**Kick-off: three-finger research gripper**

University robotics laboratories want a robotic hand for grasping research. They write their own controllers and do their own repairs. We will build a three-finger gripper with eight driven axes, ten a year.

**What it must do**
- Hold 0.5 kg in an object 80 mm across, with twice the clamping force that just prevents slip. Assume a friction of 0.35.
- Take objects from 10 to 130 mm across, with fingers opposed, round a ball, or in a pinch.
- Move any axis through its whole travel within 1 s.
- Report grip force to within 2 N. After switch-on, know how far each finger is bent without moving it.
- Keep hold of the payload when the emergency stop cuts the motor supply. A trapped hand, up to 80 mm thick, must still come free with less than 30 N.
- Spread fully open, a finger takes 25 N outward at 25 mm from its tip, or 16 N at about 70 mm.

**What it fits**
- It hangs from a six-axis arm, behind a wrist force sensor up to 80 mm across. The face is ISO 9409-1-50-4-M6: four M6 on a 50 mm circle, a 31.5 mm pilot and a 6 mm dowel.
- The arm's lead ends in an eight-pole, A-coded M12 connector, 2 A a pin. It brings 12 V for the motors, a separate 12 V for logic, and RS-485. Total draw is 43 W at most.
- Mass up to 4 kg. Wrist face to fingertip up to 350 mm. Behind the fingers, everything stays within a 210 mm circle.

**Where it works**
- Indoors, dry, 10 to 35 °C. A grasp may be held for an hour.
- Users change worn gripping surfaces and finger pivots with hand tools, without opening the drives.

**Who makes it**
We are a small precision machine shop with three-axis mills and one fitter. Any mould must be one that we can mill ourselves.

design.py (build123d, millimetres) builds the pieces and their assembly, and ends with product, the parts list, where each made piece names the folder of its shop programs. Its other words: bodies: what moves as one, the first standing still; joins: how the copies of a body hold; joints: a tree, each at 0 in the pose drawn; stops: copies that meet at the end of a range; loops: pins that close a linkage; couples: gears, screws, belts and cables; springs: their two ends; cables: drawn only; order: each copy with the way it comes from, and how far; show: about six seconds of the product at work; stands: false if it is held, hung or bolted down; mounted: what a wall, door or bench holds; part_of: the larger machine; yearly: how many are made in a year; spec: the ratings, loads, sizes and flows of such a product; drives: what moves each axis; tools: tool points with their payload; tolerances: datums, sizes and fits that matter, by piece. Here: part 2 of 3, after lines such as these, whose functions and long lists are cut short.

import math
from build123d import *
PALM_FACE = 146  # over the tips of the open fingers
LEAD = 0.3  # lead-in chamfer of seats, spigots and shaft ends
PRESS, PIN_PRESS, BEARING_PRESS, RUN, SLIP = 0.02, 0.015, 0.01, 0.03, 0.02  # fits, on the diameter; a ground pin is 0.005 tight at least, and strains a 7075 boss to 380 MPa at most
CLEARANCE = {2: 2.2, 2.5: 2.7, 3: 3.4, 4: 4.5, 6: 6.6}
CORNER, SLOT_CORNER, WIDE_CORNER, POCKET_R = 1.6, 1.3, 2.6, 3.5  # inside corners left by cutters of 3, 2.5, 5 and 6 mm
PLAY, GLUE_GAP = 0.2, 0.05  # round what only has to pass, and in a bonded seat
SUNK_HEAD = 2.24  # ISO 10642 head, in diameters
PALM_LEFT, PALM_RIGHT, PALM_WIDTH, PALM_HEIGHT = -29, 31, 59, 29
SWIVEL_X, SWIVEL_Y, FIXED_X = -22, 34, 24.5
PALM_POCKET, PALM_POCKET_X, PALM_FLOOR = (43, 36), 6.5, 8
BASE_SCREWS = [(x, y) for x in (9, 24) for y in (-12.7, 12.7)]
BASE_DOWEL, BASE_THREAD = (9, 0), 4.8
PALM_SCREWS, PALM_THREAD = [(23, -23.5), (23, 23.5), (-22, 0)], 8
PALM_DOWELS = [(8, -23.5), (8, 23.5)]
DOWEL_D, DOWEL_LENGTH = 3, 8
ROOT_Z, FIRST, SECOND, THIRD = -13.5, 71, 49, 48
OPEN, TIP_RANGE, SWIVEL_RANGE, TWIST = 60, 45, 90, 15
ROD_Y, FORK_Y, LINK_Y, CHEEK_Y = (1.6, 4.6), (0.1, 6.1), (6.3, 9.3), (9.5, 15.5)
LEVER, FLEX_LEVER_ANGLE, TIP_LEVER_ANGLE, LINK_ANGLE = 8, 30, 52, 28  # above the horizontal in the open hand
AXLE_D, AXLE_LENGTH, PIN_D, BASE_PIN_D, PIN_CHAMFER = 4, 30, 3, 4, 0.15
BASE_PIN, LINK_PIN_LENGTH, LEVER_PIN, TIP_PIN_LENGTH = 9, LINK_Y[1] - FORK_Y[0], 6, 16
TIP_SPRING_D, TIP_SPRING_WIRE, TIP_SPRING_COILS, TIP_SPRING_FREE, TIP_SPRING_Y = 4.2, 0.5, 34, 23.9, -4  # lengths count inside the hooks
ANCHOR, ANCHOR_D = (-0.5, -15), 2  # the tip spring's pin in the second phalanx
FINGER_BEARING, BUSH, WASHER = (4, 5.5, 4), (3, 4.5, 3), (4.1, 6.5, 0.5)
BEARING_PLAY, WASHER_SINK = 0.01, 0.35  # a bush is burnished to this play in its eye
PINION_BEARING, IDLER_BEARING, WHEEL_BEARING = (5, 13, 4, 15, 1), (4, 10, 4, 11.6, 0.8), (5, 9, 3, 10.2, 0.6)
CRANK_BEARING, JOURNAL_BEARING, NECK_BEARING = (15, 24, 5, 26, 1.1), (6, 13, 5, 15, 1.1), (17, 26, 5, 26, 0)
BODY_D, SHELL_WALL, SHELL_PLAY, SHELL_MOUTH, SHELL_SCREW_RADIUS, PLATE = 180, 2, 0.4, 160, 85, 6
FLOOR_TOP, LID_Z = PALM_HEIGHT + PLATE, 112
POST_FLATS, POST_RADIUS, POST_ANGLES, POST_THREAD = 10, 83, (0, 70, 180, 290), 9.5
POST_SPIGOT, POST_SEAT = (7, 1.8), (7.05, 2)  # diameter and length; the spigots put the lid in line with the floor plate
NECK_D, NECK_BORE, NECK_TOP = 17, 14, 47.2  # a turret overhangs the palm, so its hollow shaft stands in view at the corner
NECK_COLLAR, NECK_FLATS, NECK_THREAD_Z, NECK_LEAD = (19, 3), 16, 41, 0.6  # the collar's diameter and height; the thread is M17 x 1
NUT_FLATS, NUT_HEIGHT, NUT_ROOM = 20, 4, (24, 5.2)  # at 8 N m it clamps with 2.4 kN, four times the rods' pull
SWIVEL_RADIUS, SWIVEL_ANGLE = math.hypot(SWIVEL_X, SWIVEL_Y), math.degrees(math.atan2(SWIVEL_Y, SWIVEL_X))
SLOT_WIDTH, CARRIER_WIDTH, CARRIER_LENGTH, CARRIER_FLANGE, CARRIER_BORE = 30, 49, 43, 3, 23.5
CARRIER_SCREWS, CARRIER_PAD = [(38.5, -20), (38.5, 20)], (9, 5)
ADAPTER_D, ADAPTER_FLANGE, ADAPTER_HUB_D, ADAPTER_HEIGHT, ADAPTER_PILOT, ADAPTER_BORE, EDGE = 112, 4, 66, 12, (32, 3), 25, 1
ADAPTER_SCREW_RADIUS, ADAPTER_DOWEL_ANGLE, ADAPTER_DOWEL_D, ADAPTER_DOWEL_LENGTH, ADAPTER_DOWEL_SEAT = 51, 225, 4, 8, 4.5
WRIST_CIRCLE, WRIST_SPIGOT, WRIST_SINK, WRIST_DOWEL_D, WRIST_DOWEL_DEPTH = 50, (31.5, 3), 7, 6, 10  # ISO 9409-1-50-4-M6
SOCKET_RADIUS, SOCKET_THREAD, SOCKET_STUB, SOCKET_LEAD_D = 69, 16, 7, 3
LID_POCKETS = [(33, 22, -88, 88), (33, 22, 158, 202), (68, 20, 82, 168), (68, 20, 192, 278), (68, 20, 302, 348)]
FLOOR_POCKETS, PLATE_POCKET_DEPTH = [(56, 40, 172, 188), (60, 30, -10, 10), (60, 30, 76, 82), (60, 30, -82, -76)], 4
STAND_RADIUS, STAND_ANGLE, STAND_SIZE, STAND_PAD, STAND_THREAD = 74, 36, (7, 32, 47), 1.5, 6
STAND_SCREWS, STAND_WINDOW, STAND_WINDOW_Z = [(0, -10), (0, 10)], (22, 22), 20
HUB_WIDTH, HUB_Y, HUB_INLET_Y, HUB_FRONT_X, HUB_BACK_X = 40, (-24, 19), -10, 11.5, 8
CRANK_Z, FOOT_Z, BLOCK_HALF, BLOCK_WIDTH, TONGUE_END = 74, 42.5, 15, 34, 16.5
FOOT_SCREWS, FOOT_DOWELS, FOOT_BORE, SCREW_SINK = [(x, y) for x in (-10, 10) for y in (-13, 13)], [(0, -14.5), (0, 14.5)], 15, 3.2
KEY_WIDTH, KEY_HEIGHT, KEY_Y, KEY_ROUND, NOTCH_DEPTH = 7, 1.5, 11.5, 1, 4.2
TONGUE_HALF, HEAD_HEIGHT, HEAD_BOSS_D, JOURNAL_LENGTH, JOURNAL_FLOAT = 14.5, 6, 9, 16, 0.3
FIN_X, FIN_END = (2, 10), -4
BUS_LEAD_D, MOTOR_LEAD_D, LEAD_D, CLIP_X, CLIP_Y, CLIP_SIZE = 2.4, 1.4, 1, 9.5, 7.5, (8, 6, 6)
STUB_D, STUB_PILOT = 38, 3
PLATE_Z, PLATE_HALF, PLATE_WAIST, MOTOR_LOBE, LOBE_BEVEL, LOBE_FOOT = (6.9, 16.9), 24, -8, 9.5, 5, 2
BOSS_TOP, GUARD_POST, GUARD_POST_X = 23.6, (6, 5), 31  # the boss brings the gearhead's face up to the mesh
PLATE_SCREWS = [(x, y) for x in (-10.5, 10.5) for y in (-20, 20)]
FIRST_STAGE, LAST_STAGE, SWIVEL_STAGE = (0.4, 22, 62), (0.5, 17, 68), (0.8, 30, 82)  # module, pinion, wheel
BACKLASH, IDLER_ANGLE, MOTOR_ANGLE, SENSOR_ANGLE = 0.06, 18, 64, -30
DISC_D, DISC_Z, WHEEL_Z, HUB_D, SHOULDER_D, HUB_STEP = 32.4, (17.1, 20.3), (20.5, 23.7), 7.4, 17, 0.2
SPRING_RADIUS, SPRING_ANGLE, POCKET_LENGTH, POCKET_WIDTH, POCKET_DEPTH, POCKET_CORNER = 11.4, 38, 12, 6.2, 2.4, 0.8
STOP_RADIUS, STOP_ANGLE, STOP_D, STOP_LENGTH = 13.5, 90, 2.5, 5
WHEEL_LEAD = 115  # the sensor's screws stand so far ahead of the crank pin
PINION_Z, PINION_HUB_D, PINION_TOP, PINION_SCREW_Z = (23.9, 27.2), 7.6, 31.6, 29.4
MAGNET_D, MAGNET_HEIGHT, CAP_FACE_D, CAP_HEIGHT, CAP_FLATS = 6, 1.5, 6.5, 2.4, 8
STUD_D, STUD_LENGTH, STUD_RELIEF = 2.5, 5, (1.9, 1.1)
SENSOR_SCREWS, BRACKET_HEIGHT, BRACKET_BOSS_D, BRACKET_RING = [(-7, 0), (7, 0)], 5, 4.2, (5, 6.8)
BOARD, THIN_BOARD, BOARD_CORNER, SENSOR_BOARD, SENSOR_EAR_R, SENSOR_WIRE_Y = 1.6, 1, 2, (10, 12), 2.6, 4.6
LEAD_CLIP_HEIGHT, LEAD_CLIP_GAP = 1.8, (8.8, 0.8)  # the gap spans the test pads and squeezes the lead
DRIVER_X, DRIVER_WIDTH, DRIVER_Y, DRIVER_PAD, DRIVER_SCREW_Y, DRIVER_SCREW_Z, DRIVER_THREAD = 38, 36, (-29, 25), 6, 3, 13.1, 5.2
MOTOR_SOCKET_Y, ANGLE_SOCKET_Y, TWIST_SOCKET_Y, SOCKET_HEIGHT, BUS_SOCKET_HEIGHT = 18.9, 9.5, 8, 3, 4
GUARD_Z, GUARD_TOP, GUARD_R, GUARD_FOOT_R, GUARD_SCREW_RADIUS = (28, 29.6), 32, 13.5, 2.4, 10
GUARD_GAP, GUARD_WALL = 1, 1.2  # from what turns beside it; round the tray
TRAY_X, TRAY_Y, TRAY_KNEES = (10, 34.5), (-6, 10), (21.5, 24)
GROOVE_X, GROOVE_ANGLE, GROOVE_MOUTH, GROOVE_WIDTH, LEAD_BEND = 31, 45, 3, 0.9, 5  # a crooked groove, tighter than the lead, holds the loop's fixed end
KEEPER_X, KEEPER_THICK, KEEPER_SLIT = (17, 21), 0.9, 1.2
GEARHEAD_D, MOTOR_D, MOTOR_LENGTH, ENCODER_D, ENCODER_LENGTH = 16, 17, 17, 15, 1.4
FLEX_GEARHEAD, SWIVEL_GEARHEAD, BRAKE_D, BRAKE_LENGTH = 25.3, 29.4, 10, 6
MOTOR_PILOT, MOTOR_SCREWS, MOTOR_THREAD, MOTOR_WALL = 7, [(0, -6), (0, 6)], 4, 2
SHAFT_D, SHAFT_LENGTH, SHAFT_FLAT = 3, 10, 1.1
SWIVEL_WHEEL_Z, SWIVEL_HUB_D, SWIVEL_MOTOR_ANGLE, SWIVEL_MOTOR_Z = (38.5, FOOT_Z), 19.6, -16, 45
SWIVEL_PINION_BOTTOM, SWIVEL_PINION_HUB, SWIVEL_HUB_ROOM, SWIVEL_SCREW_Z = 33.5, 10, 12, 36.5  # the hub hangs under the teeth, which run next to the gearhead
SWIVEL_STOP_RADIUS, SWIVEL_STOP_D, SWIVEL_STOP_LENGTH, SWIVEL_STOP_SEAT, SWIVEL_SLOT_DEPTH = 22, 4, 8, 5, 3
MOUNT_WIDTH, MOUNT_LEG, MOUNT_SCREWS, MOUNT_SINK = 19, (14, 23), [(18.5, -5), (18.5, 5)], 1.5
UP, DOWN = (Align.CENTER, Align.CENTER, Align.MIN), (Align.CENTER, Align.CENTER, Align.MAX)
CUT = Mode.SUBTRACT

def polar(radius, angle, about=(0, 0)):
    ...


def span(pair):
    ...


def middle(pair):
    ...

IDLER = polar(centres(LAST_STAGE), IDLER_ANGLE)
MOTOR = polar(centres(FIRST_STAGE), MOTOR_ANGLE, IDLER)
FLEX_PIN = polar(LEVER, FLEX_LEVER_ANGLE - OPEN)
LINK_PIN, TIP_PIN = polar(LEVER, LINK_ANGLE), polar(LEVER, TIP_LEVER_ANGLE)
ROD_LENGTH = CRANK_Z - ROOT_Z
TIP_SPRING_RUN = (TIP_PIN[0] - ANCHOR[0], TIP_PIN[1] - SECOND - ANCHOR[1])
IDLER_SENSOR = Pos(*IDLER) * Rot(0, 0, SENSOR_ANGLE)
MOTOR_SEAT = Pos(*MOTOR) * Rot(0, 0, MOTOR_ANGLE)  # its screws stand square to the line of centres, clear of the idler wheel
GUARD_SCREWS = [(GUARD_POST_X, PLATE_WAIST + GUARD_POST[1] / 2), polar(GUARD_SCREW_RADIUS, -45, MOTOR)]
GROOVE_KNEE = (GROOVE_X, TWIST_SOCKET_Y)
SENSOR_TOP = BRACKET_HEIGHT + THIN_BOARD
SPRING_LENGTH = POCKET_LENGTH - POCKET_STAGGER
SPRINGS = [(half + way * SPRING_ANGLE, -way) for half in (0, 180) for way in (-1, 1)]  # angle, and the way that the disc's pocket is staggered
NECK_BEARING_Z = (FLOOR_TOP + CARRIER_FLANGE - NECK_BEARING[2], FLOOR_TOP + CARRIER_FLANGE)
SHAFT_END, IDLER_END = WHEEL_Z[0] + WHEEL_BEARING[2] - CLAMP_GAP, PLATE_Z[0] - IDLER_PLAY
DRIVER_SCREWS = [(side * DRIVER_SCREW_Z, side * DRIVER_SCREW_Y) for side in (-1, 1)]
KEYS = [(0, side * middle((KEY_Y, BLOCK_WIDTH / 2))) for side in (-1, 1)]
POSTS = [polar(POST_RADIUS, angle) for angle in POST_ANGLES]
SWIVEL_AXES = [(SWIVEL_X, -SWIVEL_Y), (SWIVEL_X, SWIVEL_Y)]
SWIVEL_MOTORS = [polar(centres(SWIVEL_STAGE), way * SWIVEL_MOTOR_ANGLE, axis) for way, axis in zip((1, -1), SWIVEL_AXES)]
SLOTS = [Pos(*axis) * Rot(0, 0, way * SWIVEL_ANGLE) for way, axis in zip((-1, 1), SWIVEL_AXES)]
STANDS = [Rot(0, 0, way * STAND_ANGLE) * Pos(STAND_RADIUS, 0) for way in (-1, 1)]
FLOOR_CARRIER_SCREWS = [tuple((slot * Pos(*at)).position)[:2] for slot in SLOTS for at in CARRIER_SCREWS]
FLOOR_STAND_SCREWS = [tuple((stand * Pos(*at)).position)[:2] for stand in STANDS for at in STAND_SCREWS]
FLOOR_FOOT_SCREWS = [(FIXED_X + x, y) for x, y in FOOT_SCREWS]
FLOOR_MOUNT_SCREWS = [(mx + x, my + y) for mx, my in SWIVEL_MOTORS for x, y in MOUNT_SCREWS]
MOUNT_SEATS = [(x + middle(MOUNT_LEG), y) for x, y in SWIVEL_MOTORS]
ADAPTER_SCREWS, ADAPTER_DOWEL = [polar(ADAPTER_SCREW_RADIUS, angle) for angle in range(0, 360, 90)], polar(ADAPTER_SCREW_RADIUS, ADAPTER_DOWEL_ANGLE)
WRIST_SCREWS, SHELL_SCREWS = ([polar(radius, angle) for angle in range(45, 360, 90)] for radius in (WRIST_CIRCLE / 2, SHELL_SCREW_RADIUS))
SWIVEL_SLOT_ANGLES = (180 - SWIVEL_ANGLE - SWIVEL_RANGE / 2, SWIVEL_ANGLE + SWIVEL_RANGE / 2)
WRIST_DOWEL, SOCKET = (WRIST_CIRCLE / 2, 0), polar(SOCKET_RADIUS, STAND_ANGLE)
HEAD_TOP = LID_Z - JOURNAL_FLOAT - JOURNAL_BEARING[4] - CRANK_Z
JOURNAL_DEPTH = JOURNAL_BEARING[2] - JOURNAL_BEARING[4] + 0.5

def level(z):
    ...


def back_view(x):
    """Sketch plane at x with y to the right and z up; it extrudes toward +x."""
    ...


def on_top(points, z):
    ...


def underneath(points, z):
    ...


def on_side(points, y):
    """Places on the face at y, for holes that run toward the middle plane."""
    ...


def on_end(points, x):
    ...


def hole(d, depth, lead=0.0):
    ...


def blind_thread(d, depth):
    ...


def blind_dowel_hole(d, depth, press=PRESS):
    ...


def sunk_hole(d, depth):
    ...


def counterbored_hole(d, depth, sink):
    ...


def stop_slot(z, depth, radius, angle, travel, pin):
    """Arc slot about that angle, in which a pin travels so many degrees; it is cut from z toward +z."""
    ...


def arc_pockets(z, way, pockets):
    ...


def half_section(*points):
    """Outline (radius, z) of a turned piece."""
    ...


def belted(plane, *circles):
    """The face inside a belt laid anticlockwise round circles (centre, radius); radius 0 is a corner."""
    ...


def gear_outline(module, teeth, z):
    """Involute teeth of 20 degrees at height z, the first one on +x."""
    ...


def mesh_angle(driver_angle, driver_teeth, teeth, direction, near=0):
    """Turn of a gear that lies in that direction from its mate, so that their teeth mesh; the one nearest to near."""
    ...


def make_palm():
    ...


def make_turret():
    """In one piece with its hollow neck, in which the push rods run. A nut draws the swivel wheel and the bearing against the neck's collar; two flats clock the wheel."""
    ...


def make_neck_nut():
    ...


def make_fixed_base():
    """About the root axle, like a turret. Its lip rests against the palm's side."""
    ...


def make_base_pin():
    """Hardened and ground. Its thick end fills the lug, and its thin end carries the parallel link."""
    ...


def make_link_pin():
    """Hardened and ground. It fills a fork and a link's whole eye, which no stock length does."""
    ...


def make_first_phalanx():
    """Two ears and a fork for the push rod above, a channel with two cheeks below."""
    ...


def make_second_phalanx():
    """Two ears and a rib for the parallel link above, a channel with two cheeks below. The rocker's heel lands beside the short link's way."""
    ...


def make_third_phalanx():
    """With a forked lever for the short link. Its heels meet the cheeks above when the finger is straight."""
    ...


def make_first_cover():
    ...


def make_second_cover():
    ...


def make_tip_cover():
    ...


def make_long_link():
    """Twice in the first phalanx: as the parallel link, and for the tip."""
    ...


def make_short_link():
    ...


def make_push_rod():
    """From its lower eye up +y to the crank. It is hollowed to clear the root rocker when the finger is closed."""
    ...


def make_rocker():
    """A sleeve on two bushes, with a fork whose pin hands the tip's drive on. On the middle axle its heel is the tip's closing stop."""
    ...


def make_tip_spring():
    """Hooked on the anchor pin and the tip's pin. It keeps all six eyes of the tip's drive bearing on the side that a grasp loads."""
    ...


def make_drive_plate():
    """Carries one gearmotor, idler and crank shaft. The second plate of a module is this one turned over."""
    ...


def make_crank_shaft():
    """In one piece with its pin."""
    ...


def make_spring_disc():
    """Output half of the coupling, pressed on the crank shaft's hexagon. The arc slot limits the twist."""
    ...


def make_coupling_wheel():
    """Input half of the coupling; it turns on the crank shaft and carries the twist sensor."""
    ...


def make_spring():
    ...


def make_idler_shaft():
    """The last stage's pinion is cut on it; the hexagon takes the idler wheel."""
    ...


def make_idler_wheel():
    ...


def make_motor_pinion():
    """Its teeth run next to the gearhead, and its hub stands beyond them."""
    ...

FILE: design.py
def make_magnet_screw():
    """Keeps a shaft in its bearings and holds the sensor's magnet on its axis."""
    stud, neck, relief = STUD_D / 2, STUD_RELIEF[0] / 2, STUD_RELIEF[1]
    with BuildPart() as screw:
        revolve(half_section((0, -STUD_LENGTH), (stud - LEAD, -STUD_LENGTH), (stud, LEAD - STUD_LENGTH), (stud, -relief), (neck, -relief), (neck, 0), (CAP_FACE_D / 2, 0),
                             (CAP_FACE_D / 2, HUB_STEP), (0, HUB_STEP)), Axis.Z)
        with BuildSketch(level(HUB_STEP)):
            RegularPolygon(CAP_FLATS / 2, 6, major_radius=False)
        extrude(amount=CAP_HEIGHT - HUB_STEP)
        with on_top([(0, 0)], CAP_HEIGHT):
            hole(MAGNET_D + GLUE_GAP, MAGNET_HEIGHT)
    return screw.part


def make_sensor_bracket():
    """Half a ring with two bosses; it holds a sensor board over a magnet screw."""
    with BuildPart() as bracket:
        with BuildSketch() as outline:
            Circle(BRACKET_RING[1])
            Circle(BRACKET_RING[0], mode=CUT)
            split(bisect_by=Plane.XZ, keep=Keep.BOTTOM)
            with Locations(SENSOR_SCREWS):
                Circle(BRACKET_BOSS_D / 2)
        extrude(amount=BRACKET_HEIGHT)
        with on_top(SENSOR_SCREWS, BRACKET_HEIGHT):
            hole(CLEARANCE[2], BRACKET_HEIGHT)
    return bracket.part


def make_sensor_board():
    """AS5600: 12-bit magnetic angle sensor with a pulse-width output."""
    x, y = (size / 2 - BOARD_CORNER for size in SENSOR_BOARD)
    left, right = ((at, SENSOR_EAR_R) for at in SENSOR_SCREWS)
    with BuildPart() as board:
        extrude(belted(Plane.XY, right, ((x, y), BOARD_CORNER), ((-x, y), BOARD_CORNER), left, ((-x, -y), BOARD_CORNER), ((x, -y), BOARD_CORNER)), THIN_BOARD)
        with on_top(SENSOR_SCREWS, THIN_BOARD):
            hole(CLEARANCE[2], THIN_BOARD)
    return board.part


def make_lead_clip():
    """A strap under the twist sensor's two screws. It clamps the turning end of the lead, and takes the screws' heads flush."""
    with BuildPart() as clip:
        with BuildSketch():
            SlotCenterToCenter(math.dist(*SENSOR_SCREWS), 2 * SENSOR_EAR_R)
        extrude(amount=LEAD_CLIP_HEIGHT)
        Box(LEAD_CLIP_GAP[0], 2 * SENSOR_EAR_R, LEAD_CLIP_GAP[1], align=UP, mode=CUT)
        with on_top(SENSOR_SCREWS, LEAD_CLIP_HEIGHT):
            sunk_hole(2, LEAD_CLIP_HEIGHT)
    return clip.part


def make_gear_guard():
    """Covers the idler wheel. The twist sensor's lead swings in its tray, under a keeper, and leaves by the groove."""
    low, high = TRAY_Y[0] - GUARD_WALL, TRAY_Y[1] + GUARD_WALL
    mouth, feet = polar(-GROOVE_MOUTH, GROOVE_ANGLE, GROOVE_KNEE), [(at, GUARD_FOOT_R) for at in GUARD_SCREWS]
    with BuildPart() as guard:
        extrude(belted(level(GUARD_Z[0]), *feet, (IDLER, GUARD_R), ((TRAY_X[0], low), GUARD_WALL)), span(GUARD_Z))
        with on_top(GUARD_SCREWS, BOSS_TOP):
            Cylinder(GUARD_FOOT_R, GUARD_Z[0] - BOSS_TOP, align=UP)
        with BuildSketch(level(GUARD_Z[1])):
            Polygon((TRAY_X[0], low), (TRAY_KNEES[0] + GUARD_WALL, low), (TRAY_X[1], mouth[1]), (TRAY_X[1], high), (TRAY_X[0], high), align=None)
            Polygon((0, TRAY_Y[0]), (TRAY_KNEES[0], TRAY_Y[0]), mouth, (TRAY_KNEES[1], TRAY_Y[1]), (0, TRAY_Y[1]), align=None, mode=CUT)
            with BuildLine():
                FilletPolyline(polar(-LEAD_BEND, GROOVE_ANGLE, mouth), GROOVE_KNEE, (DRIVER_X, TWIST_SOCKET_Y), radius=LEAD_BEND)
            trace(line_width=GROOVE_WIDTH, mode=CUT)
        extrude(amount=GUARD_TOP - GUARD_Z[1])
        with Locations((middle(KEEPER_X), TRAY_Y[0], GUARD_TOP)):
            Box(span(KEEPER_X), span(TRAY_Y) - KEEPER_SLIT, KEEPER_THICK, align=(Align.CENTER, Align.MIN, Align.MAX))
        for at, d in (((0, 0), math.dist(*SENSOR_SCREWS) + 2 * SENSOR_EAR_R), (MOTOR, PINION_HUB_D)):
            with on_top([at], GUARD_Z[1]):
                hole(d + 2 * GUARD_GAP, span(GUARD_Z))
        with on_top(GUARD_SCREWS, GUARD_Z[1]):
            hole(CLEARANCE[2] + PLAY, GUARD_Z[1] - BOSS_TOP)
    return guard.part


def plain_board(width, ends):
    with BuildPart() as board:
        with BuildSketch():
            with Locations((0, middle(ends))):
                RectangleRounded(width, span(ends), BOARD_CORNER / 2)
            with Locations(DRIVER_SCREWS):
                Circle(CLEARANCE[2.5] / 2, mode=CUT)
        extrude(amount=BOARD)
    return board.part


def make_driver_board():
    """Controller, RS-485 behind a TVS array, and an H-bridge and a brake switch for each of two axes."""
    return plain_board(DRIVER_WIDTH, DRIVER_Y)


def make_hub_board():
    """Shares the socket's two rails and bus among the four driver boards."""
    return plain_board(HUB_WIDTH, HUB_Y)


# ---------------------------------------------------------------- drive module's frame and swivel drive
def tongue(ledge, end, screw_z):
    """Stands between the two drive plates and takes their screws. A key on the ledge at each side puts a plate in line with the swivel's axis."""
    way = math.copysign(1, end - ledge)
    with Locations((0, 0, (ledge + end) / 2)):
        Box(2 * TONGUE_HALF, 2 * PLATE_Z[0], abs(end - ledge))
    with BuildSketch(level(ledge)) as keys:
        with Locations(KEYS):
            RectangleRounded(KEY_WIDTH, BLOCK_WIDTH / 2 - KEY_Y, KEY_ROUND)
    extrude(keys.sketch, way * KEY_HEIGHT)
    with on_side([(x, screw_z) for x, y in PLATE_SCREWS if y > 0], PLATE_Z[0]):
        hole(3, 2 * PLATE_Z[0])


def make_module_foot():
    """Two dowels put it in line with the neck, and its underside has room for the neck's nut."""
    ledge = CRANK_Z - PLATE_HALF
    with BuildPart() as foot:
        with Locations((0, 0, FOOT_Z)):
            Box(2 * TONGUE_HALF, BLOCK_WIDTH, ledge - FOOT_Z, align=UP)
        tongue(ledge, CRANK_Z - TONGUE_END, CRANK_Z - PLATE_SCREWS[-1][1])
        with underneath([(0, 0)], FOOT_Z):
            hole(*NUT_ROOM)
            hole(FOOT_BORE, ledge - FOOT_Z)
        with Locations((0, 0, ledge)):
            Box(FOOT_BORE + 2 * PLAY, 2 * PLATE_Z[0], PLATE_HALF, align=UP, mode=CUT)
        with on_top(FOOT_SCREWS, ledge):
            counterbored_hole(3, ledge - FOOT_Z, SCREW_SINK)
        with underneath(FOOT_DOWELS, FOOT_Z):
            blind_dowel_hole(DOWEL_D, DOWEL_LENGTH / 2)
    return foot.part


def make_module_head():
    """About the crank's height. Its fin keeps the rods on their crank pins; on a swivel, a dowel in its boss is the upper journal."""
    with BuildPart() as head:
        with Locations((0, 0, PLATE_HALF)):
            Box(2 * TONGUE_HALF, BLOCK_WIDTH, HEAD_HEIGHT, align=UP)
            Cylinder(HEAD_BOSS_D / 2, HEAD_TOP - PLATE_HALF, align=UP)
        with Locations((middle(FIN_X), 0, FIN_END)):
            Box(span(FIN_X), 2 * (ROD_Y[0] - PLAY), TONGUE_END - FIN_END, align=UP)
        tongue(PLATE_HALF, TONGUE_END, PLATE_SCREWS[-1][1])
        with on_top([(0, 0)], HEAD_TOP):
            blind_dowel_hole(JOURNAL_BEARING[0], JOURNAL_LENGTH - JOURNAL_BEARING[2])
    return head.part


def make_fixed_stub():
    bore, pilot, bottom = NECK_BORE / 2, NECK_D / 2, FLOOR_TOP - STUB_PILOT
    with BuildPart() as stub:
        revolve(half_section((bore, bottom), (pilot - LEAD, bottom), (pilot, bottom + LEAD), (pilot, FLOOR_TOP), (STUB_D / 2, FLOOR_TOP), (STUB_D / 2, FOOT_Z), (bore, FOOT_Z)), Axis.Z)
        with on_top(FOOT_SCREWS, FOOT_Z):
            hole(CLEARANCE[3], FOOT_Z - FLOOR_TOP)
        with on_top(FOOT_DOWELS, FOOT_Z):
            hole(DOWEL_D + RUN, FOOT_Z - FLOOR_TOP)
    return stub.part


def make_swivel_wheel():
    """Its hub rests on the neck bearing, and its bore fits the neck's flats. One stop slot serves the near finger; the other the far one, with the wheel turned half round."""
    with BuildPart() as wheel:
        extrude(gear_outline(SWIVEL_STAGE[0], SWIVEL_STAGE[2], SWIVEL_WHEEL_Z[0]), span(SWIVEL_WHEEL_Z))
        with Locations((0, 0, FLOOR_TOP + CARRIER_FLANGE)):
            Cylinder(SWIVEL_HUB_D / 2, SWIVEL_WHEEL_Z[0] - FLOOR_TOP - CARRIER_FLANGE, align=UP)
        with BuildSketch(level(FLOOR_TOP)):
            Circle((NECK_D + SLIP) / 2)
            Rectangle(SWIVEL_HUB_D, NECK_FLATS + RUN, mode=Mode.INTERSECT)
        extrude(amount=FOOT_Z - FLOOR_TOP, mode=CUT)
        with on_top(FOOT_SCREWS, FOOT_Z):
            hole(3, span(SWIVEL_WHEEL_Z))
        with on_top(FOOT_DOWELS, FOOT_Z):
            hole(DOWEL_D + RUN, span(SWIVEL_WHEEL_Z))
        for angle in SWIVEL_SLOT_ANGLES:
            stop_slot(SWIVEL_WHEEL_Z[0], SWIVEL_SLOT_DEPTH, SWIVEL_STOP_RADIUS, angle, SWIVEL_RANGE, SWIVEL_STOP_D)
    return wheel.part


def make_swivel_pinion():
    with BuildPart() as pinion:
        extrude(gear_outline(SWIVEL_STAGE[0], SWIVEL_STAGE[1], SWIVEL_WHEEL_Z[0]), span(SWIVEL_WHEEL_Z))
        with Locations((0, 0, SWIVEL_PINION_BOTTOM)):
            Cylinder(SWIVEL_PINION_HUB / 2, SWIVEL_WHEEL_Z[0] - SWIVEL_PINION_BOTTOM, align=UP)
        with on_top([(0, 0)], FOOT_Z):
            hole(SHAFT_D + SLIP, FOOT_Z - SWIVEL_PINION_BOTTOM, LEAD)
        with on_end([(0, SWIVEL_SCREW_Z)], SWIVEL_PINION_HUB / 2):
            hole(3, SWIVEL_PINION_HUB / 2)
    return pinion.part


def make_motor_mount():
    """Holds a swivel motor upright over its pinion. Its leg stands in a slot of the floor plate, which sets the gears' distance."""
    with BuildPart() as mount:
        with BuildSketch(level(SWIVEL_MOTOR_Z)):
            Circle(MOUNT_WIDTH / 2)
            Rectangle(MOUNT_LEG[1], MOUNT_WIDTH, align=(Align.MIN, Align.CENTER))
        extrude(amount=-MOTOR_WALL)
        with Locations((middle(MOUNT_LEG), 0, SWIVEL_MOTOR_Z)):
            Box(span(MOUNT_LEG), MOUNT_WIDTH, SWIVEL_MOTOR_Z - FLOOR_TOP + MOUNT_SINK, align=DOWN)
        with on_top([(0, 0)], SWIVEL_MOTOR_Z):
            hole(MOTOR_PILOT + SLIP, MOTOR_WALL)
        with underneath(MOTOR_SCREWS, SWIVEL_MOTOR_Z - MOTOR_WALL):
            sunk_hole(2, MOTOR_WALL)
        with on_top(MOUNT_SCREWS, SWIVEL_MOTOR_Z):
            counterbored_hole(3, SWIVEL_MOTOR_Z - FLOOR_TOP + MOUNT_SINK, SCREW_SINK)
    return mount.part


# ---------------------------------------------------------------- drive body
def make_floor_plate():
    """The disc on the palm. Each swivel module slides into one of its slots, complete with its finger."""
    with BuildPart() as plate:
        with BuildSketch(level(PALM_HEIGHT)):
            Circle(BODY_D / 2)
            with Locations([slot * Pos(BODY_D / 4, 0) for slot in SLOTS]):
                SlotCenterToCenter(BODY_D / 2, SLOT_WIDTH, mode=CUT)
        extrude(amount=PLATE)
        arc_pockets(FLOOR_TOP, -1, FLOOR_POCKETS)
        with BuildSketch(level(FLOOR_TOP)):
            with Locations(MOUNT_SEATS):
                RectangleRounded(span(MOUNT_LEG) + RUN, MOUNT_WIDTH + 2 * WIDE_CORNER, WIDE_CORNER)
        extrude(amount=-MOUNT_SINK, mode=CUT)
        with on_top(SWIVEL_MOTORS, FLOOR_TOP):
            hole(SWIVEL_HUB_ROOM, PLATE_POCKET_DEPTH)
        with on_top(POSTS, FLOOR_TOP):
            hole(*POST_SEAT)
        with on_top([(FIXED_X, 0)], FLOOR_TOP):
            hole(NECK_D + SLIP, PLATE, LEAD)
        with on_top(PALM_DOWELS, FLOOR_TOP):
            hole(DOWEL_D + RUN, PLATE)
        with on_top(PALM_SCREWS, FLOOR_TOP):
            sunk_hole(4, PLATE)
        with on_top(FLOOR_FOOT_SCREWS + FLOOR_MOUNT_SCREWS, FLOOR_TOP):
            hole(3, PLATE)
        with underneath(POSTS, PALM_HEIGHT):
            sunk_hole(4, PLATE)
        with underneath(FLOOR_CARRIER_SCREWS + FLOOR_STAND_SCREWS, PALM_HEIGHT):
            sunk_hole(3, PLATE)
    return plate.part

def make_bearing_carrier():
    """Holds the neck bearing and the swivel's stop pin; its tongue fills the floor plate's slot along +x."""
    with BuildPart() as carrier:
        with BuildSketch(level(PALM_HEIGHT)):
            with Locations((BODY_D / 4, 0)):
                SlotCenterToCenter(BODY_D / 2, SLOT_WIDTH - 2 * RUN)
            with Locations((-SWIVEL_RADIUS, 0)):
                Circle(BODY_D / 2, mode=Mode.INTERSECT)
        extrude(amount=PLATE)
        with BuildSketch(level(FLOOR_TOP)):
            Circle(CARRIER_WIDTH / 2)
            Rectangle(CARRIER_LENGTH, CARRIER_WIDTH, align=(Align.MIN, Align.CENTER))
        extrude(amount=CARRIER_FLANGE)
        with Locations((CARRIER_LENGTH - CARRIER_PAD[0] / 2, 0, FLOOR_TOP)):
            Box(CARRIER_PAD[0], CARRIER_WIDTH, CARRIER_PAD[1], align=UP)
        with on_top([(0, 0)], FLOOR_TOP + CARRIER_FLANGE):
            hole(NECK_BEARING[1] - BEARING_PRESS, NECK_BEARING[2], LEAD)
            hole(CARRIER_BORE, PLATE + CARRIER_FLANGE)
        with on_top([(SWIVEL_STOP_RADIUS, 0)], FLOOR_TOP + CARRIER_FLANGE):
            blind_dowel_hole(SWIVEL_STOP_D, SWIVEL_STOP_SEAT)
        with on_top(CARRIER_SCREWS, FLOOR_TOP + CARRIER_PAD[1]):
            hole(3, CARRIER_PAD[1])
    return carrier.part


def make_post():
    """Of hexagon bar, for a spanner to hold while its screws are tightened."""
    face, length, spigot, over = POST_FLATS / 2 - LEAD, LID_Z - FLOOR_TOP, POST_SPIGOT[0] / 2, POST_SPIGOT[1]
    end = [(0, -over), (spigot - LEAD, -over), (spigot, LEAD - over), (spigot, 0), (face, 0), (2 * face, face)]
    with BuildPart() as post:
        with BuildSketch(level(-over)):
            RegularPolygon(POST_FLATS / 2, 6, major_radius=False)
        extrude(amount=length + 2 * over)
        revolve(half_section(*end, *[(r, length - z) for r, z in end[::-1]]), Axis.Z, mode=Mode.INTERSECT)
        for places, z in ((on_top, length + over), (underneath, -over)):
            with places([(0, 0)], z):
                blind_thread(4, POST_THREAD)
    return post.part


def make_shell():
    """Hangs on the lid by its flange. With four screws out it slides up over the wrist, and bares drives, boards and plugs."""
    inner, top = BODY_D / 2 + SHELL_PLAY, LID_Z + PLATE - PALM_HEIGHT
    with BuildPart() as shell:
        revolve(half_section((inner, 0), (inner + SHELL_WALL, 0), (inner + SHELL_WALL, top + SHELL_WALL - EDGE), (inner + SHELL_WALL - EDGE, top + SHELL_WALL),
                             (SHELL_MOUTH / 2, top + SHELL_WALL), (SHELL_MOUTH / 2, top), (inner, top)), Axis.Z)
        with on_top(SHELL_SCREWS, top + SHELL_WALL):
            hole(CLEARANCE[3] + PLAY, SHELL_WALL)
    return shell.part


def make_lid():
    with BuildPart() as lid:
        with Locations((0, 0, LID_Z)):
            Cylinder(BODY_D / 2, PLATE, align=UP)
        arc_pockets(LID_Z, 1, LID_POCKETS)
        with underneath(SWIVEL_AXES, LID_Z):  # the upper bearings float here, and the lid lifts off them
            hole(JOURNAL_BEARING[1] + SLIP, JOURNAL_DEPTH, LEAD)
        with underneath(POSTS, LID_Z):
            hole(*POST_SEAT)
        with on_top([ADAPTER_DOWEL], LID_Z + PLATE):
            blind_dowel_hole(ADAPTER_DOWEL_D, ADAPTER_DOWEL_SEAT)
        with on_top([(0, 0)], LID_Z + PLATE):
            hole(ADAPTER_PILOT[0], PLATE, LEAD)
        with on_top(POSTS, LID_Z + PLATE):
            sunk_hole(4, PLATE)
        with on_top(ADAPTER_SCREWS, LID_Z + PLATE):
            hole(4, PLATE)
        with on_top(SHELL_SCREWS, LID_Z + PLATE):
            hole(3, PLATE)
        with on_top([SOCKET], LID_Z + PLATE):
            hole(SOCKET_THREAD, PLATE)
    return lid.part


def make_wrist_adapter():
    """Mates with the wrist's force sensor: ISO 9409-1-50-4-M6. It is bolted on first; the hand's four screws stand clear of a sensor of up to 94 mm."""
    rim, hub, bore, pilot, spigot = ADAPTER_D / 2, ADAPTER_HUB_D / 2, ADAPTER_BORE / 2, (ADAPTER_PILOT[0] - RUN) / 2, (WRIST_SPIGOT[0] - SLIP) / 2
    bottom, top = -ADAPTER_PILOT[1], ADAPTER_HEIGHT + WRIST_SPIGOT[1]
    with BuildPart() as adapter:
        revolve(half_section((bore, bottom), (pilot - LEAD, bottom), (pilot, bottom + LEAD), (pilot, 0), (rim, 0), (rim, ADAPTER_FLANGE - EDGE), (rim - EDGE, ADAPTER_FLANGE),
                             (hub, ADAPTER_FLANGE), (hub, ADAPTER_HEIGHT - EDGE), (hub - EDGE, ADAPTER_HEIGHT), (spigot, ADAPTER_HEIGHT), (spigot, top - 2 * LEAD),
                             (spigot - 2 * LEAD, top), (bore, top)), Axis.Z)
        with underneath(WRIST_SCREWS, 0):
            counterbored_hole(6, ADAPTER_HEIGHT, WRIST_SINK)
        with underneath(ADAPTER_SCREWS, 0):
            hole(CLEARANCE[4], ADAPTER_FLANGE)
        with underneath([ADAPTER_DOWEL], 0):
            hole(ADAPTER_DOWEL_D + RUN, ADAPTER_FLANGE, LEAD)
        with on_top([WRIST_DOWEL], ADAPTER_HEIGHT):
            hole(WRIST_DOWEL_D - PRESS, ADAPTER_HEIGHT, LEAD)
    return adapter.part


def make_board_stand():
    """Carries the swivel motors' driver board, or the hub board, on two pads."""
    thick, height = STAND_SIZE[0], CRANK_Z - FLOOR_TOP
    with BuildPart() as stand:
        Box(*STAND_SIZE, align=UP)
        with BuildSketch(back_view(0)):
            with Locations((0, STAND_WINDOW_Z)):
                RectangleRounded(*STAND_WINDOW, 2 * WIDE_CORNER)
        extrude(amount=thick, both=True, mode=CUT)
        with Locations([(thick / 2, y, height + z) for y, z in DRIVER_SCREWS]):
            Box(STAND_PAD, STAND_SIZE[1] - 2 * DRIVER_SCREWS[1][0], DRIVER_PAD, align=(Align.MIN, Align.CENTER, Align.CENTER))
        with on_end([(y, height + z) for y, z in DRIVER_SCREWS], thick / 2 + STAND_PAD):
            hole(2.5, thick + STAND_PAD)
        with underneath(STAND_SCREWS, 0):
            blind_thread(3, STAND_THREAD)
    return stand.part


# ---------------------------------------------------------------- bought parts
def make_inner_ring(bore, outside, width, flange, flange_width):
    with BuildPart() as ring:
        with BuildSketch():
            Circle((bore + (outside - bore) / 3) / 2)
            Circle(bore / 2, mode=CUT)
        extrude(amount=width)
    return ring.part


def make_outer_ring(bore, outside, width, flange, flange_width):
    """With its shields, which lie a little behind the faces; the flange is on top."""
    inner, rim, outer = (bore + (outside - bore) / 3) / 2, (outside - (outside - bore) / 4) / 2, outside / 2
    collar = [(outer, width - flange_width), (flange / 2, width - flange_width), (flange / 2, width)] if flange_width else [(outer, width)]
    with BuildPart() as ring:
        revolve(half_section((inner, 0.2), (rim, 0.2), (rim, 0), (outer, 0), *collar, (rim, width), (rim, width - 0.2), (inner, width - 0.2)), Axis.Z)
    return ring.part


def make_sleeve(bore, outside, width, play=0):
    """A bush or a washer."""
    with BuildPart() as sleeve:
        with BuildSketch():
            Circle(outside / 2)
            Circle((bore + play) / 2, mode=CUT)
        extrude(amount=width)
    return sleeve.part


def make_gearmotor(gearhead, brake=False):
    """Case with its face on z = 0 and its shaft toward +z; a brake sits behind the encoder."""
    tail = -gearhead - MOTOR_LENGTH
    with BuildPart() as case:
        revolve(half_section((0, tail - ENCODER_LENGTH), (ENCODER_D / 2, tail - ENCODER_LENGTH), (ENCODER_D / 2, tail), (MOTOR_D / 2, tail), (MOTOR_D / 2, -gearhead),
                             (GEARHEAD_D / 2, -gearhead), (GEARHEAD_D / 2, 0), (MOTOR_PILOT / 2, 0), (MOTOR_PILOT / 2, 1), (0, 1)), Axis.Z)
        if brake:
            with Locations((0, 0, tail - ENCODER_LENGTH)):
                Cylinder(BRAKE_D / 2, BRAKE_LENGTH, align=DOWN)
        with on_top([(0, 0)], 1):
            hole(SHAFT_D + SLIP, 8)
        with on_top(MOTOR_SCREWS, 0):
            hole(2, MOTOR_THREAD)
    return case.part


def make_motor_shaft():
    with BuildPart() as shaft:
        with Locations((0, 0, -7)):
            Cylinder(SHAFT_D / 2, SHAFT_LENGTH + 7, align=UP)
        with Locations((SHAFT_FLAT + SHAFT_D / 2, 0, 3)):
            Box(SHAFT_D, SHAFT_D, SHAFT_LENGTH, align=UP, mode=CUT)
    return shaft.part


def hex_socket(flats, top, depth):
    with BuildSketch(level(top)) as socket:
        RegularPolygon(flats / 2, 6, major_radius=False)
    extrude(socket.sketch, -depth, mode=CUT)


def make_cap_screw(d, length):
    head, key = {3: (5.5, 2.5), 4: (7, 3)}[d]
    with BuildPart() as screw:
        revolve(half_section((0, -length), (d / 2, -length), (d / 2, 0), (head / 2, 0), (head / 2, d), (0, d)), Axis.Z)
        hex_socket(key, d, 0.55 * d)
    return screw.part


def make_sunk_screw(d, length):
    with BuildPart() as screw:
        revolve(half_section((0, -length), (d / 2, -length), (d / 2, (d - SUNK_HEAD * d) / 2), (SUNK_HEAD * d / 2, 0), (0, 0)), Axis.Z)
        hex_socket({2: 1.3, 3: 2, 4: 2.5}[d], 0, 0.4 * d)
    return screw.part


def make_pan_screw(d, length):
    with BuildPart() as screw:
        revolve(half_section((0, -length), (d / 2, -length), (d / 2, 0), (d, 0), (d, 0.36 * d), (0.6 * d, 0.8 * d), (0, 0.8 * d)), Axis.Z)
        with Locations([Pos(0, 0, 0.8 * d) * Rot(0, 0, angle) for angle in (0, 90)]):
            Box(d, 0.2 * d, 0.45 * d, align=DOWN, mode=CUT)
    return screw.part


def make_button_screw(d, length):
    with BuildPart() as screw:
        revolve(half_section((0, -length), (d / 2, -length), (d / 2, 0), (0.95 * d, 0), (0.95 * d, 0.1 * d), (0.8 * d, 0.3 * d), (0.45 * d, 0.55 * d), (0, 0.55 * d)), Axis.Z)
        hex_socket(d / 2 + 0.5, 0.55 * d, 0.35 * d)
    return screw.part


def make_set_screw(d, length, tip):
    with BuildPart() as screw:
        revolve(half_section((0, -length), (tip / 2, -length), (d / 2, (d - tip) / 2 - length), (d / 2, 0), (0, 0)), Axis.Z)
        hex_socket({2: 0.9, 3: 1.5}[d], 0, 0.6 * d)
    return screw.part


def make_dowel(d, length):
    with BuildPart() as dowel:
        Cylinder(d / 2, length, align=UP)
        chamfer(dowel.edges().filter_by(GeomType.CIRCLE), d / 10)
    return dowel.part


def make_magnet():
    with BuildPart() as magnet:
        Cylinder(MAGNET_D / 2, MAGNET_HEIGHT, align=UP)
    return magnet.part


def make_socket():
    """Panel plug M12, A-coded, 8 pins, IEC 61076-2-101. It is screwed into the lid on the bench, and its leads then get a plug for the hub board."""
    with BuildPart() as socket:
        with BuildSketch():
            RegularPolygon(9, 6, major_radius=False)
        extrude(amount=4)
        Cylinder(6, 16, align=UP)
        Cylinder(SOCKET_THREAD / 2, SOCKET_STUB, align=DOWN)
        with on_top([(0, 0)], 16):
            hole(9, 9)
        with on_top([(0, 0)] + [polar(2.75, 45 * k) for k in range(1, 8)], 7):
            Cylinder(0.4, 6, align=UP)
    return socket.part


def make_cable_clip():
    """Self-adhesive clip; the cable runs along x."""
    with BuildPart() as clip:
        Box(*CLIP_SIZE, align=UP)
        with on_end([(0, CLIP_SIZE[2] / 2)], CLIP_SIZE[0] / 2):
            hole(BUS_LEAD_D + 0.1, CLIP_SIZE[0])
    return clip.part


# ---------------------------------------------------------------- where things are
HAND = Pos(0, 0, PALM_FACE)
FINGER_NAMES = ("fixed", "near", "far")
FINGERS = [HAND * Pos(FIXED_X, 0), *(HAND * Pos(*axis) * Rot(0, 0, 180) for axis in SWIVEL_AXES)]
SWIVELS = FINGERS[1:]
ROOTS = [finger * Pos(0, 0, ROOT_Z) for finger in FINGERS]
FIRSTS = [root * Rot(0, -OPEN, 0) for root in ROOTS]
SECONDS = [first * Pos(0, 0, -FIRST) * Rot(0, OPEN, 0) for first in FIRSTS]
THIRDS = [second * Pos(0, 0, -SECOND) for second in SECONDS]
MODULES = [finger * Pos(0, 0, CRANK_Z) for finger in FINGERS]


def across(frame, at, y):
    """At (x, z) in a finger's frame and y across it, with its own z toward -y: for flat links and pins."""
    return frame * Pos(at[0], y, at[1]) * Rot(90, 0, 0)


def outward(frame, y):
    """On an axle at y, with its own z away from the middle plane."""
    return frame * Pos(0, y, 0) * Rot(-90 if y > 0 else 90, 0, 0)


CHEEK_BUSH_Y, ROCKER_BUSH_Y = CHEEK_Y[0], FORK_Y[1] - FINGER_BEARING[2]  # each is flush with the face next to the ear that holds the axle
FINGER_SEATS = [outward(frame, way * y) for root, second, third in zip(ROOTS, SECONDS, THIRDS)
                for frame, y in ((root, CHEEK_BUSH_Y), (root, ROCKER_BUSH_Y), (second, CHEEK_BUSH_Y), (second, ROCKER_BUSH_Y), (third, CHEEK_BUSH_Y)) for way in (-1, 1)]
WASHER_SEATS = [outward(frame, way * (LINK_Y[1] - WASHER_SINK)) for three in zip(ROOTS, SECONDS, THIRDS) for frame in three for way in (-1, 1)]
LONG_LINKS = [across(root, at, y) * Rot(0, 0, OPEN - 90) for root in ROOTS for at, y in ((LINK_PIN, -LINK_Y[0]), (TIP_PIN, LINK_Y[1]))]
SHORT_LINKS = [across(second, TIP_PIN, ROD_Y[1]) * Rot(0, 0, -90) for second in SECONDS]
RODS = [across(root, at, y) for root in ROOTS for at, y in ((polar(LEVER, FLEX_LEVER_ANGLE), -ROD_Y[0]), (TIP_PIN, ROD_Y[1]))]
EYES = [place * Pos(*end) for places, far in ((LONG_LINKS, (FIRST, 0)), (SHORT_LINKS, (SECOND, 0)), (RODS, (0, ROD_LENGTH))) for place in places for end in ((0, 0), far)]
TIP_SPRINGS = [second * Pos(ANCHOR[0], TIP_SPRING_Y, ANCHOR[1]) * Rot(0, math.degrees(math.atan2(*TIP_SPRING_RUN)), 0) * Pos(0, 0, -ANCHOR_D / 2) for second in SECONDS]

# Two drives a finger: first flexion on the -y side, tip flexion on the +y side
DRIVES = [module * Rot(turn, 0, 0) for module in MODULES for turn in (90, -90)]
CRANK_ANGLES = [FLEX_LEVER_ANGLE, -TIP_LEVER_ANGLE] * 3
IDLER_ANGLES = [mesh_angle(angle + WHEEL_LEAD, LAST_STAGE[2], LAST_STAGE[1], IDLER_ANGLE) for angle in CRANK_ANGLES]
CRANKS = [drive * Rot(0, 0, angle) for drive, angle in zip(DRIVES, CRANK_ANGLES)]
WHEELS = [crank * Rot(0, 0, WHEEL_LEAD) for crank in CRANKS]
IDLERS = [drive * Pos(*IDLER) * Rot(0, 0, angle) for drive, angle in zip(DRIVES, IDLER_ANGLES)]
PINIONS = [drive * Pos(*MOTOR) * Rot(0, 0, mesh_angle(angle, FIRST_STAGE[2], FIRST_STAGE[1], MOTOR_ANGLE)) for drive, angle in zip(DRIVES, IDLER_ANGLES)]
MOTOR_FACE = Pos(0, 0, BOSS_TOP - MOTOR_WALL)
FLIP = Rot(180, 0, 0)
SPRING_SEATS = [wheel * Rot(0, 0, angle) * Pos(SPRING_RADIUS, stagger * SPRING_LENGTH / 2, middle((DISC_Z[1], WHEEL_Z[0]))) * Rot(stagger * 90, 0, 0) for wheel in WHEELS for angle, stagger in SPRINGS]
TWIST_SENSORS = [wheel * Pos(0, 0, WHEEL_Z[1]) * Rot(0, 0, 180) for wheel in WHEELS]
ANGLE_SENSORS = [drive * IDLER_SENSOR * Pos(0, 0, PLATE_Z[0]) * FLIP for drive in DRIVES]
SENSORS = [place for pair in zip(TWIST_SENSORS, ANGLE_SENSORS) for place in pair]
MAGNET_SCREWS = [place for crank, idler in zip(CRANKS, IDLERS) for place in (crank * Pos(0, 0, WHEEL_Z[0] + WHEEL_BEARING[2]), idler * Pos(0, 0, IDLER_END) * FLIP)]
CRANK_SEATS = [place for drive in DRIVES for place in (drive * Pos(0, 0, PLATE_Z[0] + CRANK_BEARING[2]) * FLIP, drive * Pos(0, 0, PLATE_Z[1] - CRANK_BEARING[2]))]
IDLER_SEATS = [idler * Pos(0, 0, PLATE_Z[0] + IDLER_BEARING[2]) * FLIP for idler in IDLERS]
PINION_SEATS = [idler * Pos(0, 0, PLATE_Z[1] - PINION_BEARING[2]) for idler in IDLERS]
JOURNAL_SEATS = [finger * Pos(0, 0, CRANK_Z + HEAD_TOP + JOURNAL_BEARING[2]) * FLIP for finger in SWIVELS]
NECK_SEATS = [finger * Pos(0, 0, NECK_BEARING_Z[0]) for finger in SWIVELS]
MOUNTS = [HAND * Pos(*at) for at in SWIVEL_MOTORS]
SWIVEL_PINIONS = [mount * Rot(0, 0, mesh_angle(180, SWIVEL_STAGE[2], SWIVEL_STAGE[1], way * SWIVEL_MOTOR_ANGLE, -90 * way)) for way, mount in zip((1, -1), MOUNTS)]
SWIVEL_FACE = Pos(0, 0, SWIVEL_MOTOR_Z) * FLIP
FACING_OUT = Location(Plane((0, 0, 0), x_dir=(0, 1, 0), z_dir=(1, 0, 0)))
SWIVEL_DRIVER, HUB = (HAND * stand * Pos(STAND_SIZE[0] / 2 + STAND_PAD, 0, CRANK_Z) * FACING_OUT for stand in STANDS)
DRIVERS = [module * Pos(DRIVER_X, 0, 0) * FACING_OUT for module in MODULES] + [SWIVEL_DRIVER]
LID_TOP = HAND * Pos(0, 0, LID_Z + PLATE)
CLIPS = [MODULES[k] * Pos(x * CLIP_X, y * CLIP_Y, PLATE_HALF + HEAD_HEIGHT) for k, x, y in ((0, -1, -1), (0, -1, 1), (1, 1, 1), (2, 1, -1))]

if __name__ == "__main__":
    first_phalanx, second_phalanx, third_phalanx = make_first_phalanx(), make_second_phalanx(), make_third_phalanx()
    first_cover, second_cover, tip_cover = make_first_cover(), make_second_cover(), make_tip_cover()
    turret, long_link, short_link, push_rod, rocker, tip_spring = make_turret(), make_long_link(), make_short_link(), make_push_rod(), make_rocker(), make_tip_spring()
    finger_bearing, bush, washer = make_sleeve(*FINGER_BEARING, BEARING_PLAY), make_sleeve(*BUSH, BEARING_PLAY), make_sleeve(*WASHER)
    drive_plate, crank_shaft, spring_disc, coupling_wheel, spring = make_drive_plate(), make_crank_shaft(), make_spring_disc(), make_coupling_wheel(), make_spring()
    idler_shaft, idler_wheel, motor_pinion, magnet_screw = make_idler_shaft(), make_idler_wheel(), make_motor_pinion(), make_magnet_screw()
    sensor_bracket, sensor_board, driver_board = make_sensor_bracket(), make_sensor_board(), make_driver_board()
    foot, head, swivel_wheel, swivel_pinion, motor_mount = make_module_foot(), make_module_head(), make_swivel_wheel(), make_swivel_pinion(), make_motor_mount()
    carrier, post, board_stand, magnet = make_bearing_carrier(), make_post(), make_board_stand(), make_magnet()
    clip, lead_clip, gear_guard, neck_nut = make_cable_clip(), make_lead_clip(), make_gear_guard(), make_neck_nut()
    flex_motor, swivel_motor, motor_shaft = make_gearmotor(FLEX_GEARHEAD, brake=True), make_gearmotor(SWIVEL_GEARHEAD), make_motor_shaft()
    inner = {size: make_inner_ring(*size) for size in (PINION_BEARING, IDLER_BEARING, WHEEL_BEARING, CRANK_BEARING, JOURNAL_BEARING, NECK_BEARING)}
    outer = {size: make_outer_ring(*size) for size in inner}
    axle, lever_pin, tip_pin, anchor_pin = make_dowel(AXLE_D, AXLE_LENGTH), make_dowel(PIN_D, LEVER_PIN), make_dowel(PIN_D, TIP_PIN_LENGTH), make_dowel(ANCHOR_D, AXLE_LENGTH)
    base_pin, link_pin = make_base_pin(), make_link_pin()
    stop_pin, dowel, journal = make_dowel(STOP_D, STOP_LENGTH), make_dowel(DOWEL_D, DOWEL_LENGTH), make_dowel(JOURNAL_BEARING[0], JOURNAL_LENGTH)
    swivel_stop = make_dowel(SWIVEL_STOP_D, SWIVEL_STOP_LENGTH)
    m2x10, m25x6, m4x10 = make_pan_screw(2, 10), make_pan_screw(2.5, 6), make_cap_screw(4, 10)
    m3x8, m3x12, m3x16 = (make_cap_screw(3, length) for length in (8, 12, 16))
    sunk_m3, sunk_m4, button_m3 = make_sunk_screw(3, 10), make_sunk_screw(4, 12), make_button_screw(3, 8)
    sunk_m2x5, sunk_m2x10, set_m2, set_m3 = make_sunk_screw(2, 5), make_sunk_screw(2, 10), make_set_screw(2, 2.5, 1.5), make_set_screw(3, 4, 2.3)
    assembly = Compound(children=[
        HAND * make_palm(),  # Palm-1
        FINGERS[0] * make_fixed_base(),  # Fixed base-1
        *[finger * turret for finger in SWIVELS],  # Turret
        *[place * first_phalanx for place in FIRSTS],  # First phalanx
        *[place * second_phalanx for place in SECONDS],  # Second phalanx
        *[place * third_phalanx for place in THIRDS],  # Third phalanx
        *[place * first_cover for place in FIRSTS],  # First cover
        *[place * second_cover for place in SECONDS],  # Second cover
        *[place * tip_cover for place in THIRDS],  # Tip cover
        *[place * long_link for place in LONG_LINKS],  # Long link
        *[place * short_link for place in SHORT_LINKS],  # Short link
        *[place * push_rod for place in RODS],  # Push rod
        *[eye * bush for eye in EYES],  # Bush
        *[across(frame, (0, 0), FORK_Y[1]) * Rot(0, 0, TIP_LEVER_ANGLE) * rocker for pair in zip(ROOTS, SECONDS) for frame in pair],  # Rocker
        *[across(frame, (0, 0), AXLE_LENGTH / 2) * axle for three in zip(ROOTS, SECONDS, THIRDS) for frame in three],  # Axle
        *[across(frame, at, y) * link_pin for root, second in zip(ROOTS, SECONDS) for frame, at, y in ((root, TIP_PIN, LINK_Y[1]), (second, TIP_PIN, LINK_Y[1]), (second, LINK_PIN, -FORK_Y[0]))],  # Link pin
        *[across(root, LINK_PIN, -LINK_Y[0]) * base_pin for root in ROOTS],  # Base pin
        *[across(third, TIP_PIN, TIP_PIN_LENGTH - LINK_Y[1]) * tip_pin for third in THIRDS],  # Tip pin
        *[across(first, FLEX_PIN, -FORK_Y[0]) * lever_pin for first in FIRSTS],  # Lever pin
        *[across(second, ANCHOR, AXLE_LENGTH / 2) * anchor_pin for second in SECONDS],  # Anchor pin
        *[place * tip_spring for place in TIP_SPRINGS],  # Tip spring
        *[seat * finger_bearing for seat in FINGER_SEATS],  # Finger bearing
        *[seat * washer for seat in WASHER_SEATS],  # Thrust washer
        *[drive * drive_plate for drive in DRIVES],  # Drive plate
        *[drive * MOTOR_SEAT * MOTOR_FACE * flex_motor for drive in DRIVES],  # Flexion gearmotor
        *[pinion * MOTOR_FACE * motor_shaft for pinion in PINIONS],  # Flexion gearmotor shaft
        *[pinion * motor_pinion for pinion in PINIONS],  # Motor pinion
        *[idler * idler_shaft for idler in IDLERS],  # Idler shaft
        *[idler * idler_wheel for idler in IDLERS],  # Idler wheel
        *[wheel * coupling_wheel for wheel in WHEELS],  # Coupling wheel
        *[wheel * Pos(*polar(STOP_RADIUS, STOP_ANGLE), WHEEL_Z[1] - STOP_LENGTH - 0.2) * stop_pin for wheel in WHEELS],  # Stop pin
        *[seat * spring for seat in SPRING_SEATS],  # Spring
        *[wheel * spring_disc for wheel in WHEELS],  # Spring disc
        *[crank * crank_shaft for crank in CRANKS],  # Crank shaft
        *[seat * inner[CRANK_BEARING] for seat in CRANK_SEATS],  # Shaft bearing inner ring
        *[seat * outer[CRANK_BEARING] for seat in CRANK_SEATS],  # Shaft bearing outer ring
        *[seat * inner[IDLER_BEARING] for seat in IDLER_SEATS],  # Idler bearing inner ring
        *[seat * outer[IDLER_BEARING] for seat in IDLER_SEATS],  # Idler bearing outer ring
        *[seat * inner[PINION_BEARING] for seat in PINION_SEATS],  # Pinion bearing inner ring
        *[seat * outer[PINION_BEARING] for seat in PINION_SEATS],  # Pinion bearing outer ring
        *[wheel * Pos(0, 0, WHEEL_Z[0]) * inner[WHEEL_BEARING] for wheel in WHEELS],  # Wheel bearing inner ring
        *[wheel * Pos(0, 0, WHEEL_Z[0]) * outer[WHEEL_BEARING] for wheel in WHEELS],  # Wheel bearing outer ring
        *[place * magnet_screw for place in MAGNET_SCREWS],  # Magnet screw
        *[place * Pos(0, 0, CAP_HEIGHT - MAGNET_HEIGHT) * magnet for place in MAGNET_SCREWS],  # Magnet
        *[place * sensor_bracket for place in SENSORS],  # Sensor bracket
        *[place * Pos(0, 0, SENSOR_TOP) * FLIP * sensor_board for place in SENSORS],  # Sensor board
        *[place * Pos(*at, SENSOR_TOP) * m2x10 for place in ANGLE_SENSORS for at in SENSOR_SCREWS],  # Sensor screw
        *[place * Pos(0, 0, SENSOR_TOP) * lead_clip for place in TWIST_SENSORS],  # Lead clip
        *[place * Pos(*at, SENSOR_TOP + LEAD_CLIP_HEIGHT) * sunk_m2x10 for place in TWIST_SENSORS for at in SENSOR_SCREWS],  # Clip screw
        *[drive * gear_guard for drive in DRIVES],  # Gear guard
        *[drive * Pos(*at, GUARD_Z[1]) * m2x10 for drive in DRIVES for at in GUARD_SCREWS],  # Guard screw
        *[place * driver_board for place in DRIVERS],  # Driver board
        HUB * make_hub_board(),  # Hub board-1
        *[place * Pos(*at, BOARD) * m25x6 for place in DRIVERS + [HUB] for at in DRIVER_SCREWS],  # Board screw
        *[finger * foot for finger in FINGERS],  # Module foot
        *[finger * Pos(*at, FOOT_Z - DOWEL_LENGTH / 2) * dowel for finger in FINGERS for at in FOOT_DOWELS],  # Foot dowel
        *[module * head for module in MODULES],  # Module head
        *[module * Pos(0, 0, HEAD_TOP + JOURNAL_BEARING[2] - JOURNAL_LENGTH) * journal for module in MODULES[1:]],  # Journal
        *[seat * inner[JOURNAL_BEARING] for seat in JOURNAL_SEATS],  # Journal bearing inner ring
        *[seat * outer[JOURNAL_BEARING] for seat in JOURNAL_SEATS],  # Journal bearing outer ring
        *[drive * Pos(*at, PLATE_Z[1] - SCREW_SINK) * m3x12 for drive in DRIVES for at in PLATE_SCREWS],  # Plate screw
        FINGERS[0] * make_fixed_stub(),  # Fixed stub-1
        *[FINGERS[0] * Pos(*at, CRANK_Z - PLATE_HALF - SCREW_SINK) * m3x16 for at in FOOT_SCREWS],  # Stub screw
        *[finger * Pos(*at, CRANK_Z - PLATE_HALF - SCREW_SINK) * m3x8 for finger in SWIVELS for at in FOOT_SCREWS],  # Wheel screw
        *[finger * Pos(0, 0, FOOT_Z) * neck_nut for finger in SWIVELS],  # Neck nut

        *[finger * Rot(0, 0, turn) * swivel_wheel for finger, turn in zip(SWIVELS, (0, 180))],  # Swivel wheel
        *[seat * inner[NECK_BEARING] for seat in NECK_SEATS],  # Neck bearing inner ring
        *[seat * outer[NECK_BEARING] for seat in NECK_SEATS],  # Neck bearing outer ring
        *[HAND * slot * carrier for slot in SLOTS],  # Bearing carrier
        *[HAND * slot * Pos(SWIVEL_STOP_RADIUS, 0, FLOOR_TOP + CARRIER_FLANGE - SWIVEL_STOP_SEAT) * swivel_stop for slot in SLOTS],  # Swivel stop
        *[mount * motor_mount for mount in MOUNTS],  # Motor mount
        *[mount * SWIVEL_FACE * swivel_motor for mount in MOUNTS],  # Swivel gearmotor
        *[pinion * SWIVEL_FACE * motor_shaft for pinion in SWIVEL_PINIONS],  # Swivel gearmotor shaft
        *[pinion * swivel_pinion for pinion in SWIVEL_PINIONS],  # Swivel pinion
        *[mount * Pos(*at, SWIVEL_MOTOR_Z - SCREW_SINK) * m3x12 for mount in MOUNTS for at in MOUNT_SCREWS],  # Mount screw
        *[face * Pos(*at, MOTOR_WALL) * sunk_m2x5 for face in [drive * MOTOR_SEAT * MOTOR_FACE for drive in DRIVES] + [mount * SWIVEL_FACE for mount in MOUNTS] for at in MOTOR_SCREWS],  # Motor screw
        *[pinion * Pos(SHAFT_FLAT + 2.5, 0, PINION_SCREW_Z) * Rot(0, 90, 0) * set_m2 for pinion in PINIONS],  # Pinion set screw
        *[pinion * Pos(SHAFT_FLAT + 4, 0, SWIVEL_SCREW_Z) * Rot(0, 90, 0) * set_m3 for pinion in SWIVEL_PINIONS],  # Swivel set screw
        HAND * make_floor_plate(),  # Floor plate-1
        *[HAND * Pos(*at, PALM_FLOOR) * m3x12 for at in BASE_SCREWS],  # Base screw
        *[HAND * Pos(*at, z - DOWEL_LENGTH / 2) * dowel for at, z in [(BASE_DOWEL, 0)] + [(at, PALM_HEIGHT) for at in PALM_DOWELS]],  # Dowel
        *[HAND * Pos(*at, FLOOR_TOP) * sunk_m4 for at in PALM_SCREWS],  # Palm screw
        *[HAND * Pos(*at, PALM_HEIGHT) * FLIP * sunk_m3 for at in FLOOR_CARRIER_SCREWS + FLOOR_STAND_SCREWS],  # Floor screw
        *[HAND * stand * Pos(0, 0, FLOOR_TOP) * board_stand for stand in STANDS],  # Board stand
        *[HAND * Pos(*at, FLOOR_TOP) * post for at in POSTS],  # Post
        *[end * Pos(*at) * turn * sunk_m4 for end, turn in ((HAND * Pos(0, 0, PALM_HEIGHT), FLIP), (LID_TOP, Rot())) for at in POSTS],  # Post screw
        *[place * clip for place in CLIPS],  # Cable clip
        HAND * Pos(0, 0, PALM_HEIGHT) * make_shell(),  # Shell-1
        *[LID_TOP * Pos(*at, SHELL_WALL) * button_m3 for at in SHELL_SCREWS],  # Shell screw
        HAND * make_lid(),  # Lid-1
        LID_TOP * Pos(*SOCKET) * make_socket(),  # Socket-1
        LID_TOP * make_wrist_adapter(),  # Wrist adapter-1
        LID_TOP * Pos(*WRIST_DOWEL, ADAPTER_HEIGHT - WRIST_DOWEL_DEPTH) * journal,  # Wrist dowel-1
        LID_TOP * Pos(*ADAPTER_DOWEL, -ADAPTER_DOWEL_SEAT) * make_dowel(ADAPTER_DOWEL_D, ADAPTER_DOWEL_LENGTH),  # Adapter dowel-1
